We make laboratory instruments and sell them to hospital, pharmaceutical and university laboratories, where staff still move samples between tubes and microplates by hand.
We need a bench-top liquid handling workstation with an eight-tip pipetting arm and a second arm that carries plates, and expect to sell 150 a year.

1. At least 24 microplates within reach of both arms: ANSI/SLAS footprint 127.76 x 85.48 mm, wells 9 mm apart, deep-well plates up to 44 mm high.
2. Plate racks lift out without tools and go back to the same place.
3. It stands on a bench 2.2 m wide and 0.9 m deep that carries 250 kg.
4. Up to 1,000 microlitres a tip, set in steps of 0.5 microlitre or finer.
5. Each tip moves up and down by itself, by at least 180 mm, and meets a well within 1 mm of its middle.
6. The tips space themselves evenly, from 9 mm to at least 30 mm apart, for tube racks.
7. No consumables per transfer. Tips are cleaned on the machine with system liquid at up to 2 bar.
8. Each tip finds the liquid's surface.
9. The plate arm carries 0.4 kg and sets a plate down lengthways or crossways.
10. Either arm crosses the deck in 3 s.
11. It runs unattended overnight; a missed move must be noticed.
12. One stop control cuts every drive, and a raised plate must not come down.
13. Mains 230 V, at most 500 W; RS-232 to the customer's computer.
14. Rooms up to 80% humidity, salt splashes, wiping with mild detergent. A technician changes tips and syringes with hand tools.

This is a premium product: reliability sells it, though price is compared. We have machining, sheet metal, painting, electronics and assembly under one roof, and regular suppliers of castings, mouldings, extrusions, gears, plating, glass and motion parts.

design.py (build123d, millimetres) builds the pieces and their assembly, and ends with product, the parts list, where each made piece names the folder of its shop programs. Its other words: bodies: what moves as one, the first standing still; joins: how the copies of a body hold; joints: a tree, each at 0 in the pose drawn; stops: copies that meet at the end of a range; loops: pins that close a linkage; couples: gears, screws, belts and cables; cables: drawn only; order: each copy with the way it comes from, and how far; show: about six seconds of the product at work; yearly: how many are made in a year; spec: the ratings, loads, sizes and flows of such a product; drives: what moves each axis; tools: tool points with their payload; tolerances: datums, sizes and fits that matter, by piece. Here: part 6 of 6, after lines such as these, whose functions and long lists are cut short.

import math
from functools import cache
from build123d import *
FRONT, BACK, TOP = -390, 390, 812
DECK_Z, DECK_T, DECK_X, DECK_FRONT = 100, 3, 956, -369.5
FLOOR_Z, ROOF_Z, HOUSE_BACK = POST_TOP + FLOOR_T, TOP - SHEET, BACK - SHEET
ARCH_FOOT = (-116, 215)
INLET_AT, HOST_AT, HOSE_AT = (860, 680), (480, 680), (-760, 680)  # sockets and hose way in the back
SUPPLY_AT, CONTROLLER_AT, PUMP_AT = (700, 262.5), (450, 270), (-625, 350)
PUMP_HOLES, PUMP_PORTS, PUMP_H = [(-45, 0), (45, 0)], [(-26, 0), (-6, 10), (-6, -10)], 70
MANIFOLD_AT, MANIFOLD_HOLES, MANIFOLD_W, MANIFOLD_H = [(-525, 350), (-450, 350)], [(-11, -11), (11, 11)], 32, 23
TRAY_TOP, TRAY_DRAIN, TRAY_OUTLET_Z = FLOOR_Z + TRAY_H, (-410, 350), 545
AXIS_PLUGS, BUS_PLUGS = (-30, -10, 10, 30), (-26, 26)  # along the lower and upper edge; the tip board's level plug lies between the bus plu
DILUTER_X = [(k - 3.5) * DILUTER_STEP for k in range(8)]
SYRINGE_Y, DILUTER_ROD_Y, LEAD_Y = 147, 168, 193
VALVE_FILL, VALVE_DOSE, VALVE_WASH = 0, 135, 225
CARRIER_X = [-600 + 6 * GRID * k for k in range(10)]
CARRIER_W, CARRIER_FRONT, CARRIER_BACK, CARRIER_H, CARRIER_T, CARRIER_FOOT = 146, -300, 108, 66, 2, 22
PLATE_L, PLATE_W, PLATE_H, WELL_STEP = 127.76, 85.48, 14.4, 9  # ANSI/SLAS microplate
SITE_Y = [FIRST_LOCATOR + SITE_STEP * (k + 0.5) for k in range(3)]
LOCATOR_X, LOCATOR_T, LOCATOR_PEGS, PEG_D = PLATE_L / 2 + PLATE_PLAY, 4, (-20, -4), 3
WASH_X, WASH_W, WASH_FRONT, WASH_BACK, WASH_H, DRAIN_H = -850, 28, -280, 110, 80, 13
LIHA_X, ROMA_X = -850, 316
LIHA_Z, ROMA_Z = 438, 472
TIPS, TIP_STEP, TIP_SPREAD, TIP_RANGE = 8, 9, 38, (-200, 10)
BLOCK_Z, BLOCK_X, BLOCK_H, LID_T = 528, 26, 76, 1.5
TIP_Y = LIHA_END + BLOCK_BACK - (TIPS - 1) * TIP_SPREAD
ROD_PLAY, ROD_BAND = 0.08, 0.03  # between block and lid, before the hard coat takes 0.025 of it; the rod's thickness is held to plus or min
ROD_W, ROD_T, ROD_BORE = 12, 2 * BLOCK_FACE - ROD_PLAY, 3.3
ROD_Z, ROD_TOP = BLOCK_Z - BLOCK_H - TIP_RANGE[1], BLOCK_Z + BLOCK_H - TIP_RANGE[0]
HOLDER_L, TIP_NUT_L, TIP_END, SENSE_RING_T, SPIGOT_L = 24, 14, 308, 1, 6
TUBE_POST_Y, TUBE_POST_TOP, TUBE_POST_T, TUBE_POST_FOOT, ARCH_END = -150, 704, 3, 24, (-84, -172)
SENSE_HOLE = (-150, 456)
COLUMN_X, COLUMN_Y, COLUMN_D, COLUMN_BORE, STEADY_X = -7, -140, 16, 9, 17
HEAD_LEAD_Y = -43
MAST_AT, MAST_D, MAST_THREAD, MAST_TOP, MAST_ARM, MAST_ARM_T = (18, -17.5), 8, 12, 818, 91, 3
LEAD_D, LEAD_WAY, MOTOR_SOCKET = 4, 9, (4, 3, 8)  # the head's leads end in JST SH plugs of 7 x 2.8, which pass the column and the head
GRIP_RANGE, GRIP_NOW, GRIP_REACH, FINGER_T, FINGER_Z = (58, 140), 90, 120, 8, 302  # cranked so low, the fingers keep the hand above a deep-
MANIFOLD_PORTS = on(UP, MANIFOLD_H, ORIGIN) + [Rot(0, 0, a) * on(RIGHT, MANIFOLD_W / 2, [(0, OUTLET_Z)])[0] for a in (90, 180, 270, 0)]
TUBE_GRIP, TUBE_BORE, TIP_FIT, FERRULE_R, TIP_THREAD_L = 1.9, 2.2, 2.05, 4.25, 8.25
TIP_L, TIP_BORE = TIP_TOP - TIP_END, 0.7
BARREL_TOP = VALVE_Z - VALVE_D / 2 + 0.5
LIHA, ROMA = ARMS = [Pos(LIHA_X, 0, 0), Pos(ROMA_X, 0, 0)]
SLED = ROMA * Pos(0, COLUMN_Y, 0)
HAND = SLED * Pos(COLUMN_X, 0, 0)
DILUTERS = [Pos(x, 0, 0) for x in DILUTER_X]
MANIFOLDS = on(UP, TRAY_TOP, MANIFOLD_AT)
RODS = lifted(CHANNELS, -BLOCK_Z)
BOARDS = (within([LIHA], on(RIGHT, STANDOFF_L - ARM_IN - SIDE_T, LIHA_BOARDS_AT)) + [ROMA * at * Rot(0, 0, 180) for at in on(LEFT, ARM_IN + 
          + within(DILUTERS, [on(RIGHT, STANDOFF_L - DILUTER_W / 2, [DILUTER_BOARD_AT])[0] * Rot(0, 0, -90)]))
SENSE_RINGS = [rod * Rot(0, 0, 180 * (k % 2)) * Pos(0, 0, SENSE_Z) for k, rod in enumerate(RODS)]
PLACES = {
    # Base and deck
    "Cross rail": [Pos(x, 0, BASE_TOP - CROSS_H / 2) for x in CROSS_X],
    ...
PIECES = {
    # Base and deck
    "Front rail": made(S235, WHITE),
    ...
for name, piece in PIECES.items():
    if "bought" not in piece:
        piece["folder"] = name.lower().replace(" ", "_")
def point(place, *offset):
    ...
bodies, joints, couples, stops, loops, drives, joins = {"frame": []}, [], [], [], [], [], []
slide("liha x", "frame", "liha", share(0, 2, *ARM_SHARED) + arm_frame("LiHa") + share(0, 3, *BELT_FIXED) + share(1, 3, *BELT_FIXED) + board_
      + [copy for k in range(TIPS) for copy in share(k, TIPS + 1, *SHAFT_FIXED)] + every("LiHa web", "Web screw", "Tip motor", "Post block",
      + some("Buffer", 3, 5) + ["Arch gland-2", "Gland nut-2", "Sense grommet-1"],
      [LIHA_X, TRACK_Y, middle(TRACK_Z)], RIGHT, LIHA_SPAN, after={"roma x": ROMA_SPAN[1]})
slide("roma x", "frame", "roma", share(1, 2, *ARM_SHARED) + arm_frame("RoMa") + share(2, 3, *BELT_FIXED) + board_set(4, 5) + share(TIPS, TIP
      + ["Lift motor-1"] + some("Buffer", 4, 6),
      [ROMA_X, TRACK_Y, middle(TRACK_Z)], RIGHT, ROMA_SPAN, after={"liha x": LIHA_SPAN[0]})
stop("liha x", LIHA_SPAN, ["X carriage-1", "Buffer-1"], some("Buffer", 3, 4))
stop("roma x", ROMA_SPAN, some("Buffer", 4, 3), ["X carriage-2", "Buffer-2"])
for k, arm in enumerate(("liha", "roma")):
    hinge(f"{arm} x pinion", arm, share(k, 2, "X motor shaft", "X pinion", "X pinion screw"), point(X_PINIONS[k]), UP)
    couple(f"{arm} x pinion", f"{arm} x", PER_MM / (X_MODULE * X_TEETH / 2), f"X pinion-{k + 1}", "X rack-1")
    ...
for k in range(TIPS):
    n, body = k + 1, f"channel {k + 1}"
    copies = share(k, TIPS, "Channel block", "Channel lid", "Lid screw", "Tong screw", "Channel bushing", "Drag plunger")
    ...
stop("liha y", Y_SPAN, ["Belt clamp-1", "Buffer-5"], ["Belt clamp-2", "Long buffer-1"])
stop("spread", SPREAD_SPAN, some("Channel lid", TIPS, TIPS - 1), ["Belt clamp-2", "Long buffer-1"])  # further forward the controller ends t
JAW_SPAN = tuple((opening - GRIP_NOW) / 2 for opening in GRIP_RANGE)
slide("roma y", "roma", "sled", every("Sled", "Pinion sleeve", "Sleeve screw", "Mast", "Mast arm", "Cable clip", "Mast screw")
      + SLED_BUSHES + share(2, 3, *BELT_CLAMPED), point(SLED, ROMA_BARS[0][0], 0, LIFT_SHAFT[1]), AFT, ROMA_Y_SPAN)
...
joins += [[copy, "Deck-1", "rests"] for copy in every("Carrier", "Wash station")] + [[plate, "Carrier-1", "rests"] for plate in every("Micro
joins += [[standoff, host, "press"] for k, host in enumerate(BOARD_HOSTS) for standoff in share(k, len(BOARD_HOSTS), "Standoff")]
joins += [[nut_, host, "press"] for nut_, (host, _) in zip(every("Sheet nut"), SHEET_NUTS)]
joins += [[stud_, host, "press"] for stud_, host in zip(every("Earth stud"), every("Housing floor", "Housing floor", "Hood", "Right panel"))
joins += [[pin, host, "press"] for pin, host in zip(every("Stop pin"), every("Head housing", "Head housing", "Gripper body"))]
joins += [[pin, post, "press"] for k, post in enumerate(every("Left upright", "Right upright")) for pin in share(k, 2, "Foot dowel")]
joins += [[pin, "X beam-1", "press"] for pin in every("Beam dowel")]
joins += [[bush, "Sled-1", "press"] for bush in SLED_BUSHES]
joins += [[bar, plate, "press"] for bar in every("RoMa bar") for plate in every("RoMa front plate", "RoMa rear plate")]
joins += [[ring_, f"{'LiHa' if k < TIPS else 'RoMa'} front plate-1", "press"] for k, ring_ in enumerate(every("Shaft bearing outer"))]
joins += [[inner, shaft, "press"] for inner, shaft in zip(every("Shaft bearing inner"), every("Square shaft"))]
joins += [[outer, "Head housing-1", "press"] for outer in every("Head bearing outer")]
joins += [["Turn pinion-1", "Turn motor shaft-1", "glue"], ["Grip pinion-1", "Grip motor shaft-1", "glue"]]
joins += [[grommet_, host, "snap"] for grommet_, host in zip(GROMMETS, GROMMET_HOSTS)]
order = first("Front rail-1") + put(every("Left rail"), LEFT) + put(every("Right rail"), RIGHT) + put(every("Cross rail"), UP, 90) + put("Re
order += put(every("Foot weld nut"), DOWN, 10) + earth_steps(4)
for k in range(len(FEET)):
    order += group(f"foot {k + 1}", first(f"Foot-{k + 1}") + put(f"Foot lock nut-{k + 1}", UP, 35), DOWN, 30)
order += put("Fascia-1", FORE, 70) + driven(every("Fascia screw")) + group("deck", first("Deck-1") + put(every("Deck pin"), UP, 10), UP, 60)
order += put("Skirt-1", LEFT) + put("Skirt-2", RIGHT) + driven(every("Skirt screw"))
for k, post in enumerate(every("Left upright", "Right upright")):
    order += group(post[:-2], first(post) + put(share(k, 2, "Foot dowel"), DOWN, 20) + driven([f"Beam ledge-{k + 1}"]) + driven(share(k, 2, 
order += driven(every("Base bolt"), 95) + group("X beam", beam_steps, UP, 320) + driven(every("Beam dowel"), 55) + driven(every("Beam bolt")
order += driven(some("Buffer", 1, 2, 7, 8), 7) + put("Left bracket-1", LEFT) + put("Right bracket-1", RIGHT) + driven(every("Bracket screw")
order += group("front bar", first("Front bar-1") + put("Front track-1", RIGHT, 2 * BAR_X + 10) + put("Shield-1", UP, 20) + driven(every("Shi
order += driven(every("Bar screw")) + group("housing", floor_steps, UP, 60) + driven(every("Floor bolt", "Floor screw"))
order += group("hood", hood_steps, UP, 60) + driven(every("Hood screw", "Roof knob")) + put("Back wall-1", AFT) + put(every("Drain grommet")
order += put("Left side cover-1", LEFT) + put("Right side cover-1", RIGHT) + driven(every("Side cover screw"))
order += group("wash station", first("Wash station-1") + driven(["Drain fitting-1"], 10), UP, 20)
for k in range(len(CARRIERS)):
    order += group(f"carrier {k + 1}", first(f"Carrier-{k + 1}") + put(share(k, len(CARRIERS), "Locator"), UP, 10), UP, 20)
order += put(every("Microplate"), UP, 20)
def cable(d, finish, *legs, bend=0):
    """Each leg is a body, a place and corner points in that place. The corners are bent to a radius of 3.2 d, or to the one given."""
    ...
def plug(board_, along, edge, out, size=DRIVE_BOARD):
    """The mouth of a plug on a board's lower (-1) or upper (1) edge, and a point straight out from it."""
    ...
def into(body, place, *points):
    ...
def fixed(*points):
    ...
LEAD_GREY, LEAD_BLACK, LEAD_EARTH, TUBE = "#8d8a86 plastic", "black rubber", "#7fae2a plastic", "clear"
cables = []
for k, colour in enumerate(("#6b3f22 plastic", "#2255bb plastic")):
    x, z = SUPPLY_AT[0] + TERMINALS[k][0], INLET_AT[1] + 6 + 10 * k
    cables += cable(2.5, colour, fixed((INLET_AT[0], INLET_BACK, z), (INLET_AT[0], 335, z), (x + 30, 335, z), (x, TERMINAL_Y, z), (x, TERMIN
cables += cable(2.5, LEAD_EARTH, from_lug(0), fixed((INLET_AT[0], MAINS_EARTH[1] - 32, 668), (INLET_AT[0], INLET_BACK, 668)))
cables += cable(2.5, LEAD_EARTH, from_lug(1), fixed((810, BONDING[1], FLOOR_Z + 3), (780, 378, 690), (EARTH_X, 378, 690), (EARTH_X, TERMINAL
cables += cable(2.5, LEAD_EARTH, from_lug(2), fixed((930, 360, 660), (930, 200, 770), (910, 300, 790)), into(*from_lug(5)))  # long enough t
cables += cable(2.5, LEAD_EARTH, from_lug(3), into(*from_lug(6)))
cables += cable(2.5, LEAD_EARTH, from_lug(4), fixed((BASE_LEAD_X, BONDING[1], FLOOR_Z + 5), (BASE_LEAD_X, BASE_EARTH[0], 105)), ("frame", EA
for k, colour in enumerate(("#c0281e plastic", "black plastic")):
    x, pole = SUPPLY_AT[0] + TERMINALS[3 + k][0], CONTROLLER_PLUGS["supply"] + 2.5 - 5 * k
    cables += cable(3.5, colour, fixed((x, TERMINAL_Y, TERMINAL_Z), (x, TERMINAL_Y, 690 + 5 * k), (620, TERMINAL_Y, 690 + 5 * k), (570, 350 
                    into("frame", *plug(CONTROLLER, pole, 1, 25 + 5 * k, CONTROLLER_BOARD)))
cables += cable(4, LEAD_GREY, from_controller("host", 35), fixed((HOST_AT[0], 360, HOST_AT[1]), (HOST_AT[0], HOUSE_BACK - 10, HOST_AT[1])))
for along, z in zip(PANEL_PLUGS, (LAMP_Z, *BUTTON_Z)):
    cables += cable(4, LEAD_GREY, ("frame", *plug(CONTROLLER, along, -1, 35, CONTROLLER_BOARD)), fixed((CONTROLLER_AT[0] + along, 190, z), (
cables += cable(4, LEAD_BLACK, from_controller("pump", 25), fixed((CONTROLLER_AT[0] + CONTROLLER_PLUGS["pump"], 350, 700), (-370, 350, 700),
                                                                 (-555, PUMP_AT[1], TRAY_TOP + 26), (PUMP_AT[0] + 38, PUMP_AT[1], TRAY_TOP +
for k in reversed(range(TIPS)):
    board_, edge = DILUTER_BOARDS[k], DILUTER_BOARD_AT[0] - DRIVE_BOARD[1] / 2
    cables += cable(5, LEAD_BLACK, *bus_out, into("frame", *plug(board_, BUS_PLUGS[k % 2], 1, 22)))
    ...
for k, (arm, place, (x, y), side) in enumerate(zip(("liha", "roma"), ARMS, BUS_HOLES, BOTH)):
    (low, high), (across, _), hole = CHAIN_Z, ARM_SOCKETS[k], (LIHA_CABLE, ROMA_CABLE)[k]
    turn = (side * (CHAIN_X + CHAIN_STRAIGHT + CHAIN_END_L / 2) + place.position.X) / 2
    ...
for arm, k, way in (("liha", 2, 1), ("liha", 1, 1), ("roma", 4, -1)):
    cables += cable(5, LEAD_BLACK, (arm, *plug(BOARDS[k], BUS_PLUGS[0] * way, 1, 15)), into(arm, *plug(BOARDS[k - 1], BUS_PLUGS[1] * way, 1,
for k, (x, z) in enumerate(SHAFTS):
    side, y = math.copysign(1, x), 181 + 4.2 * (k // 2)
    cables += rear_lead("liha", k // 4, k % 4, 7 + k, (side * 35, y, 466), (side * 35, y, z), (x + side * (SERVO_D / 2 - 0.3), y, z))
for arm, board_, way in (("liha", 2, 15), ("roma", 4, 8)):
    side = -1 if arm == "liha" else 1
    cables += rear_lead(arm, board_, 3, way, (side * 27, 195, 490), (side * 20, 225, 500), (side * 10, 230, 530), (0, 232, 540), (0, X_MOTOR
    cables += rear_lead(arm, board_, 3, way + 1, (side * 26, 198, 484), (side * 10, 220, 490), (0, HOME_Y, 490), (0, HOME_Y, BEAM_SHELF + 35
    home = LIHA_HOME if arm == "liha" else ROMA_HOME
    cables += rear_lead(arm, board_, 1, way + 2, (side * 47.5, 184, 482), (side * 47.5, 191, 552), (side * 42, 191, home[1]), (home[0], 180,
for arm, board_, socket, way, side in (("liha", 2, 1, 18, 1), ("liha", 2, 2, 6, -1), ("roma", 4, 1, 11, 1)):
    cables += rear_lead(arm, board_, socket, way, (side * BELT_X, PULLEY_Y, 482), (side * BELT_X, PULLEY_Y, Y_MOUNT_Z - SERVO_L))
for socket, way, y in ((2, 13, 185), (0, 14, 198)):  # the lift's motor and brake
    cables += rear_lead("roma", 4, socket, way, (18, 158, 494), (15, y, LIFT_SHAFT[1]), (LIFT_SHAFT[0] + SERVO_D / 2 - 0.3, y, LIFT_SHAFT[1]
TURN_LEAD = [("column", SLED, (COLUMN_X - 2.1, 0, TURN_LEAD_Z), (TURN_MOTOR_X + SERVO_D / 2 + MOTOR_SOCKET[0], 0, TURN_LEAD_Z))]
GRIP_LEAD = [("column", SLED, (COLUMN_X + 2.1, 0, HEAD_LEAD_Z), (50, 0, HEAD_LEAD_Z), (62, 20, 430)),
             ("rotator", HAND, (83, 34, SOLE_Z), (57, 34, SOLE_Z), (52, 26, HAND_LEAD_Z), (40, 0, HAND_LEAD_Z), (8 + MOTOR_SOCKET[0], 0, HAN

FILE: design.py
for k, end in enumerate((TURN_LEAD, GRIP_LEAD)):
    y, x, tie, lane = MAST_AT[1] + 8.5 + 4.2 * k, COLUMN_X - 2.1 + 4.2 * k, HEAD_LEAD_Y - 2.5 + 5 * k, 35.5 - 4.2 * k
    bow = [(47.5, tie, ROMA_Z + 5), (47.5, tie, 600), (lane, tie, 614), (lane, tie, 660), (lane, 30, 690), (lane, 30, 750)]
    cables += cable(LEAD_D, "#d9d2bf plastic", ("roma", *plug(BOARDS[3], AXIS_PLUGS[1 - k], -1, 9)), ("roma", ROMA, *bow),
                    ("sled", SLED, (33, y, 770), (30, y, MAST_TOP), (52, y, 1000)), ("column", SLED, (18, 0, 1045), (x, 0, 1000)), *end)
cables += cable(12, "#2a2420 plastic", ("sled", SLED, (31, MAST_AT[1] + 10.6, MAST_TOP + 10), (51, MAST_AT[1] + 10.6, 992)))  # spiral wrap

# The arch is a slit conduit that carries the eight pipetting tubes; each leaves it in a bow that is long enough for its channel's travel.
ARCH_FIXED = [(*ARCH_FOOT, TOP + 3), (*ARCH_FOOT, 900), (-220, 150, 968)]
ARCH_MOVING = [(206, 40, 1092), (-96, -140, 965), (*ARCH_END, 780), (*ARCH_END, TUBE_POST_TOP + 3)]
cables += cable(20, LEAD_BLACK, fixed(*ARCH_FIXED), ("liha", LIHA, *ARCH_MOVING), bend=90)
for k in range(TIPS):
    n, a = k + 1, 2 * math.pi * k / TIPS
    strand, outlet, inlet = Pos(4.5 * math.cos(a), 4.5 * math.sin(a), 0), *PLACES["Fitting"][2 * k:2 * k + 2][::-1]
    over = 778 + 2.5 * k
    cables += cable(2, TUBE, ("frame", outlet, (0, 0, -6), (0, 0, 13)), fixed((DILUTER_X[k] + 18, SYRINGE_Y, over)), ("frame", strand, (*ARCH_FOOT, over), (*ARCH_FOOT, TOP + 3)))
    cables += cable(2, TUBE, ("frame", strand, *ARCH_FIXED), ("liha", LIHA * strand, *ARCH_MOVING[:1], (-40, -107, 988), (-20, -320, 1000), (0, -320, 890)),
                    (f"rod {n}", RODS[k], (0, 0, 880), (0, 0, ROD_TOP + 8), (0, 0, TIP_END + TIP_L + SPIGOT_L)), bend=90)
    port, lane = MANIFOLD_PORTS[1 + k % 4], MANIFOLDS[k // 4]
    cables += cable(2, TUBE, ("frame", lane * port, (0, 0, -9.5), (0, 0, 16)), ("frame", lane * Pos(*point(port, 0, 0, 16)[:2], 0), (0, 0, 100 + 2.5 * k)),
                    fixed((-300, 250, 724 + 2.5 * k), (-190, 250, 724 + 2.5 * k), (-190, 170 + 2.5 * k, 774), (DILUTER_X[k] - 18, 170 + 2.5 * k, 774), (DILUTER_X[k] - 18, SYRINGE_Y, 774)),
                    into("frame", inlet, (0, 0, -6), (0, 0, 13)))

    # Level sensing: a screened lead, in a loop for the channel's travel, is soldered to the ring on each tip's seat; so the tip comes off without it
    y, z = SENSE_HOLE[0] + 3.5 * math.cos(a), SENSE_HOLE[1] + 3.5 * math.sin(a)
    cables += cable(2, "#b9b2b0 plastic", ("liha", *plug(BOARDS[k // 4], 3 * (k % 4) - 4.5, 1, 8)), ("liha", LIHA, (-34, y, 548), (-34, y, z), (-75, y, z), (-85, y, 420)),
                    ("liha", LIHA * Pos(-2 * k, 0, -2 * k), (-140, y - 50, 395), (-125, y + 30, 325), (-55, y + 80, 335)), (f"rod {n}", SENSE_RINGS[k] * Pos(0, 0, SENSE_RING_T / 2), (-35, 0, 0), (-FERRULE_R, 0, 0)), bend=35)

# System liquid comes in at the back; the wash station and the drip tray drain there.
ports = [("frame", Pos(*PUMP_AT, TRAY_TOP + PUMP_H), (*at, 12), (*at, 55 + 8 * k)) for k, at in enumerate(PUMP_PORTS)]
cables += cable(8, TUBE, ports[0], fixed((HOSE_AT[0] + 40, 300, 749), (HOSE_AT[0], 300, HOSE_AT[1]), (HOSE_AT[0], BACK + 25, HOSE_AT[1])))
for k in (0, 1):
    cables += cable(3, TUBE, ports[k + 1], ("frame", MANIFOLDS[k], (0, 0, PUMP_H + 63 + 8 * k), (0, 0, MANIFOLD_H - 9.5)))
cables += cable(8, TUBE, fixed((WASH_X, WASH_BACK + 4, DECK_Z + DRAIN_H), (WASH_X, BACK + 25, DECK_Z + DRAIN_H)))
cables += cable(8, TUBE, fixed((*TRAY_DRAIN, FLOOR_Z - 4), (*TRAY_DRAIN, TRAY_OUTLET_Z), (TRAY_DRAIN[0], BACK + 25, TRAY_OUTLET_Z)))


def all_eight(name, value):
    return {f"{name} {k + 1}": value for k in range(TIPS)}


FIRST_WELL = (CARRIER_X[0] - 5.5 * WELL_STEP - LIHA_X, SITE_Y[1] - 3.5 * WELL_STEP - TIP_Y)

PICK = (CARRIER_X[0] - ROMA_X - COLUMN_X, SITE_Y[0] + GRIP_REACH - COLUMN_Y, DECK_Z + CARRIER_H + LOCATOR_T + 1 - FINGER_Z)
show = [
    {"move": {"liha x": FIRST_WELL[0], "liha y": FIRST_WELL[1], "roma x": -200, "roma y": 140, "rotator": 70, **all_eight("valve", VALVE_DOSE)}, "seconds": 0.9},
    {"move": {"roma x": -400, "rotator": 45, "grip": 10, **all_eight("tip", -135)}, "seconds": 0.6},
    {"move": {"roma x": -560, "rotator": 0, "grip": 20, **all_eight("plunger", -16)}, "seconds": 0.7},
    {"move": {"roma y": PICK[1], "roma z": -40, "grip": JAW_SPAN[1], **all_eight("tip", 0)}, "seconds": 0.6},
    {"move": {"liha x": 0, "spread": 70, "roma x": PICK[0], "roma z": -100}, "seconds": 0.8},
    {"move": {"roma z": PICK[2], **all_eight("tip", -120)}, "seconds": 0.7},
    {"move": {"grip": (PLATE_L - 4 - GRIP_NOW) / 2, **all_eight("plunger", 0)}, "seconds": 0.7},
    {"move": {"roma z": PICK[2] + 80, "plate": 80, **all_eight("valve", VALVE_WASH)}, "seconds": 0.7},
    {"move": {"roma z": PICK[2] + 110, "plate": 110, **all_eight("tip", 0)}, "seconds": 0.5},
]

INLET, OUTLET = (point(at, 0, 0, 4) for at in PLACES["Fitting"][:2])
BARREL = point(DILUTERS[0], 0, SYRINGE_Y, BARREL_TOP - 3)
product = {
    "name": "Liquid handling workstation, 2 m, with pipetting arm and plate gripper",
    "yearly": 150,
    "pieces": PIECES,
    "bodies": bodies,
    "joins": joins,
    "joints": joints,
    "stops": stops,
    "loops": loops,
    "couples": couples,
    "drives": drives,
    "tools": [{"on": "Gripper body-1", "at": point(HAND, 0, -GRIP_REACH, FINGER_Z), "payload_kg": 0.4}]
    + [{"on": f"Tip-{k + 1}", "at": point(RODS[k], 0, 0, TIP_END), "payload_kg": 0.001} for k in range(TIPS)],
    "cables": cables,
    "order": order,
    "show": show,
    "tolerances": {"Tip rod": {"datums": [[0, -ROD_T / 2, BLOCK_Z - ROD_Z]], "features": [{"at": [0, ROD_T / 2, BLOCK_Z - ROD_Z], "place": ROD_BAND}]}},
    "spec": {"grams": 206000, "size": [1990, 780, None], "volts": 230, "watts": 500, "flows": [
        {"of": "water", "bar": 2, "in": a, "out": b, "bore": 1.2, "open": {"valve 1": opened}, "shut": {"valve 1": shut}}
        for a, b, opened, shut in ((INLET, BARREL, VALVE_FILL, VALVE_DOSE), (OUTLET, BARREL, VALVE_DOSE, VALVE_WASH), (INLET, OUTLET, VALVE_WASH, VALVE_FILL))]},
}
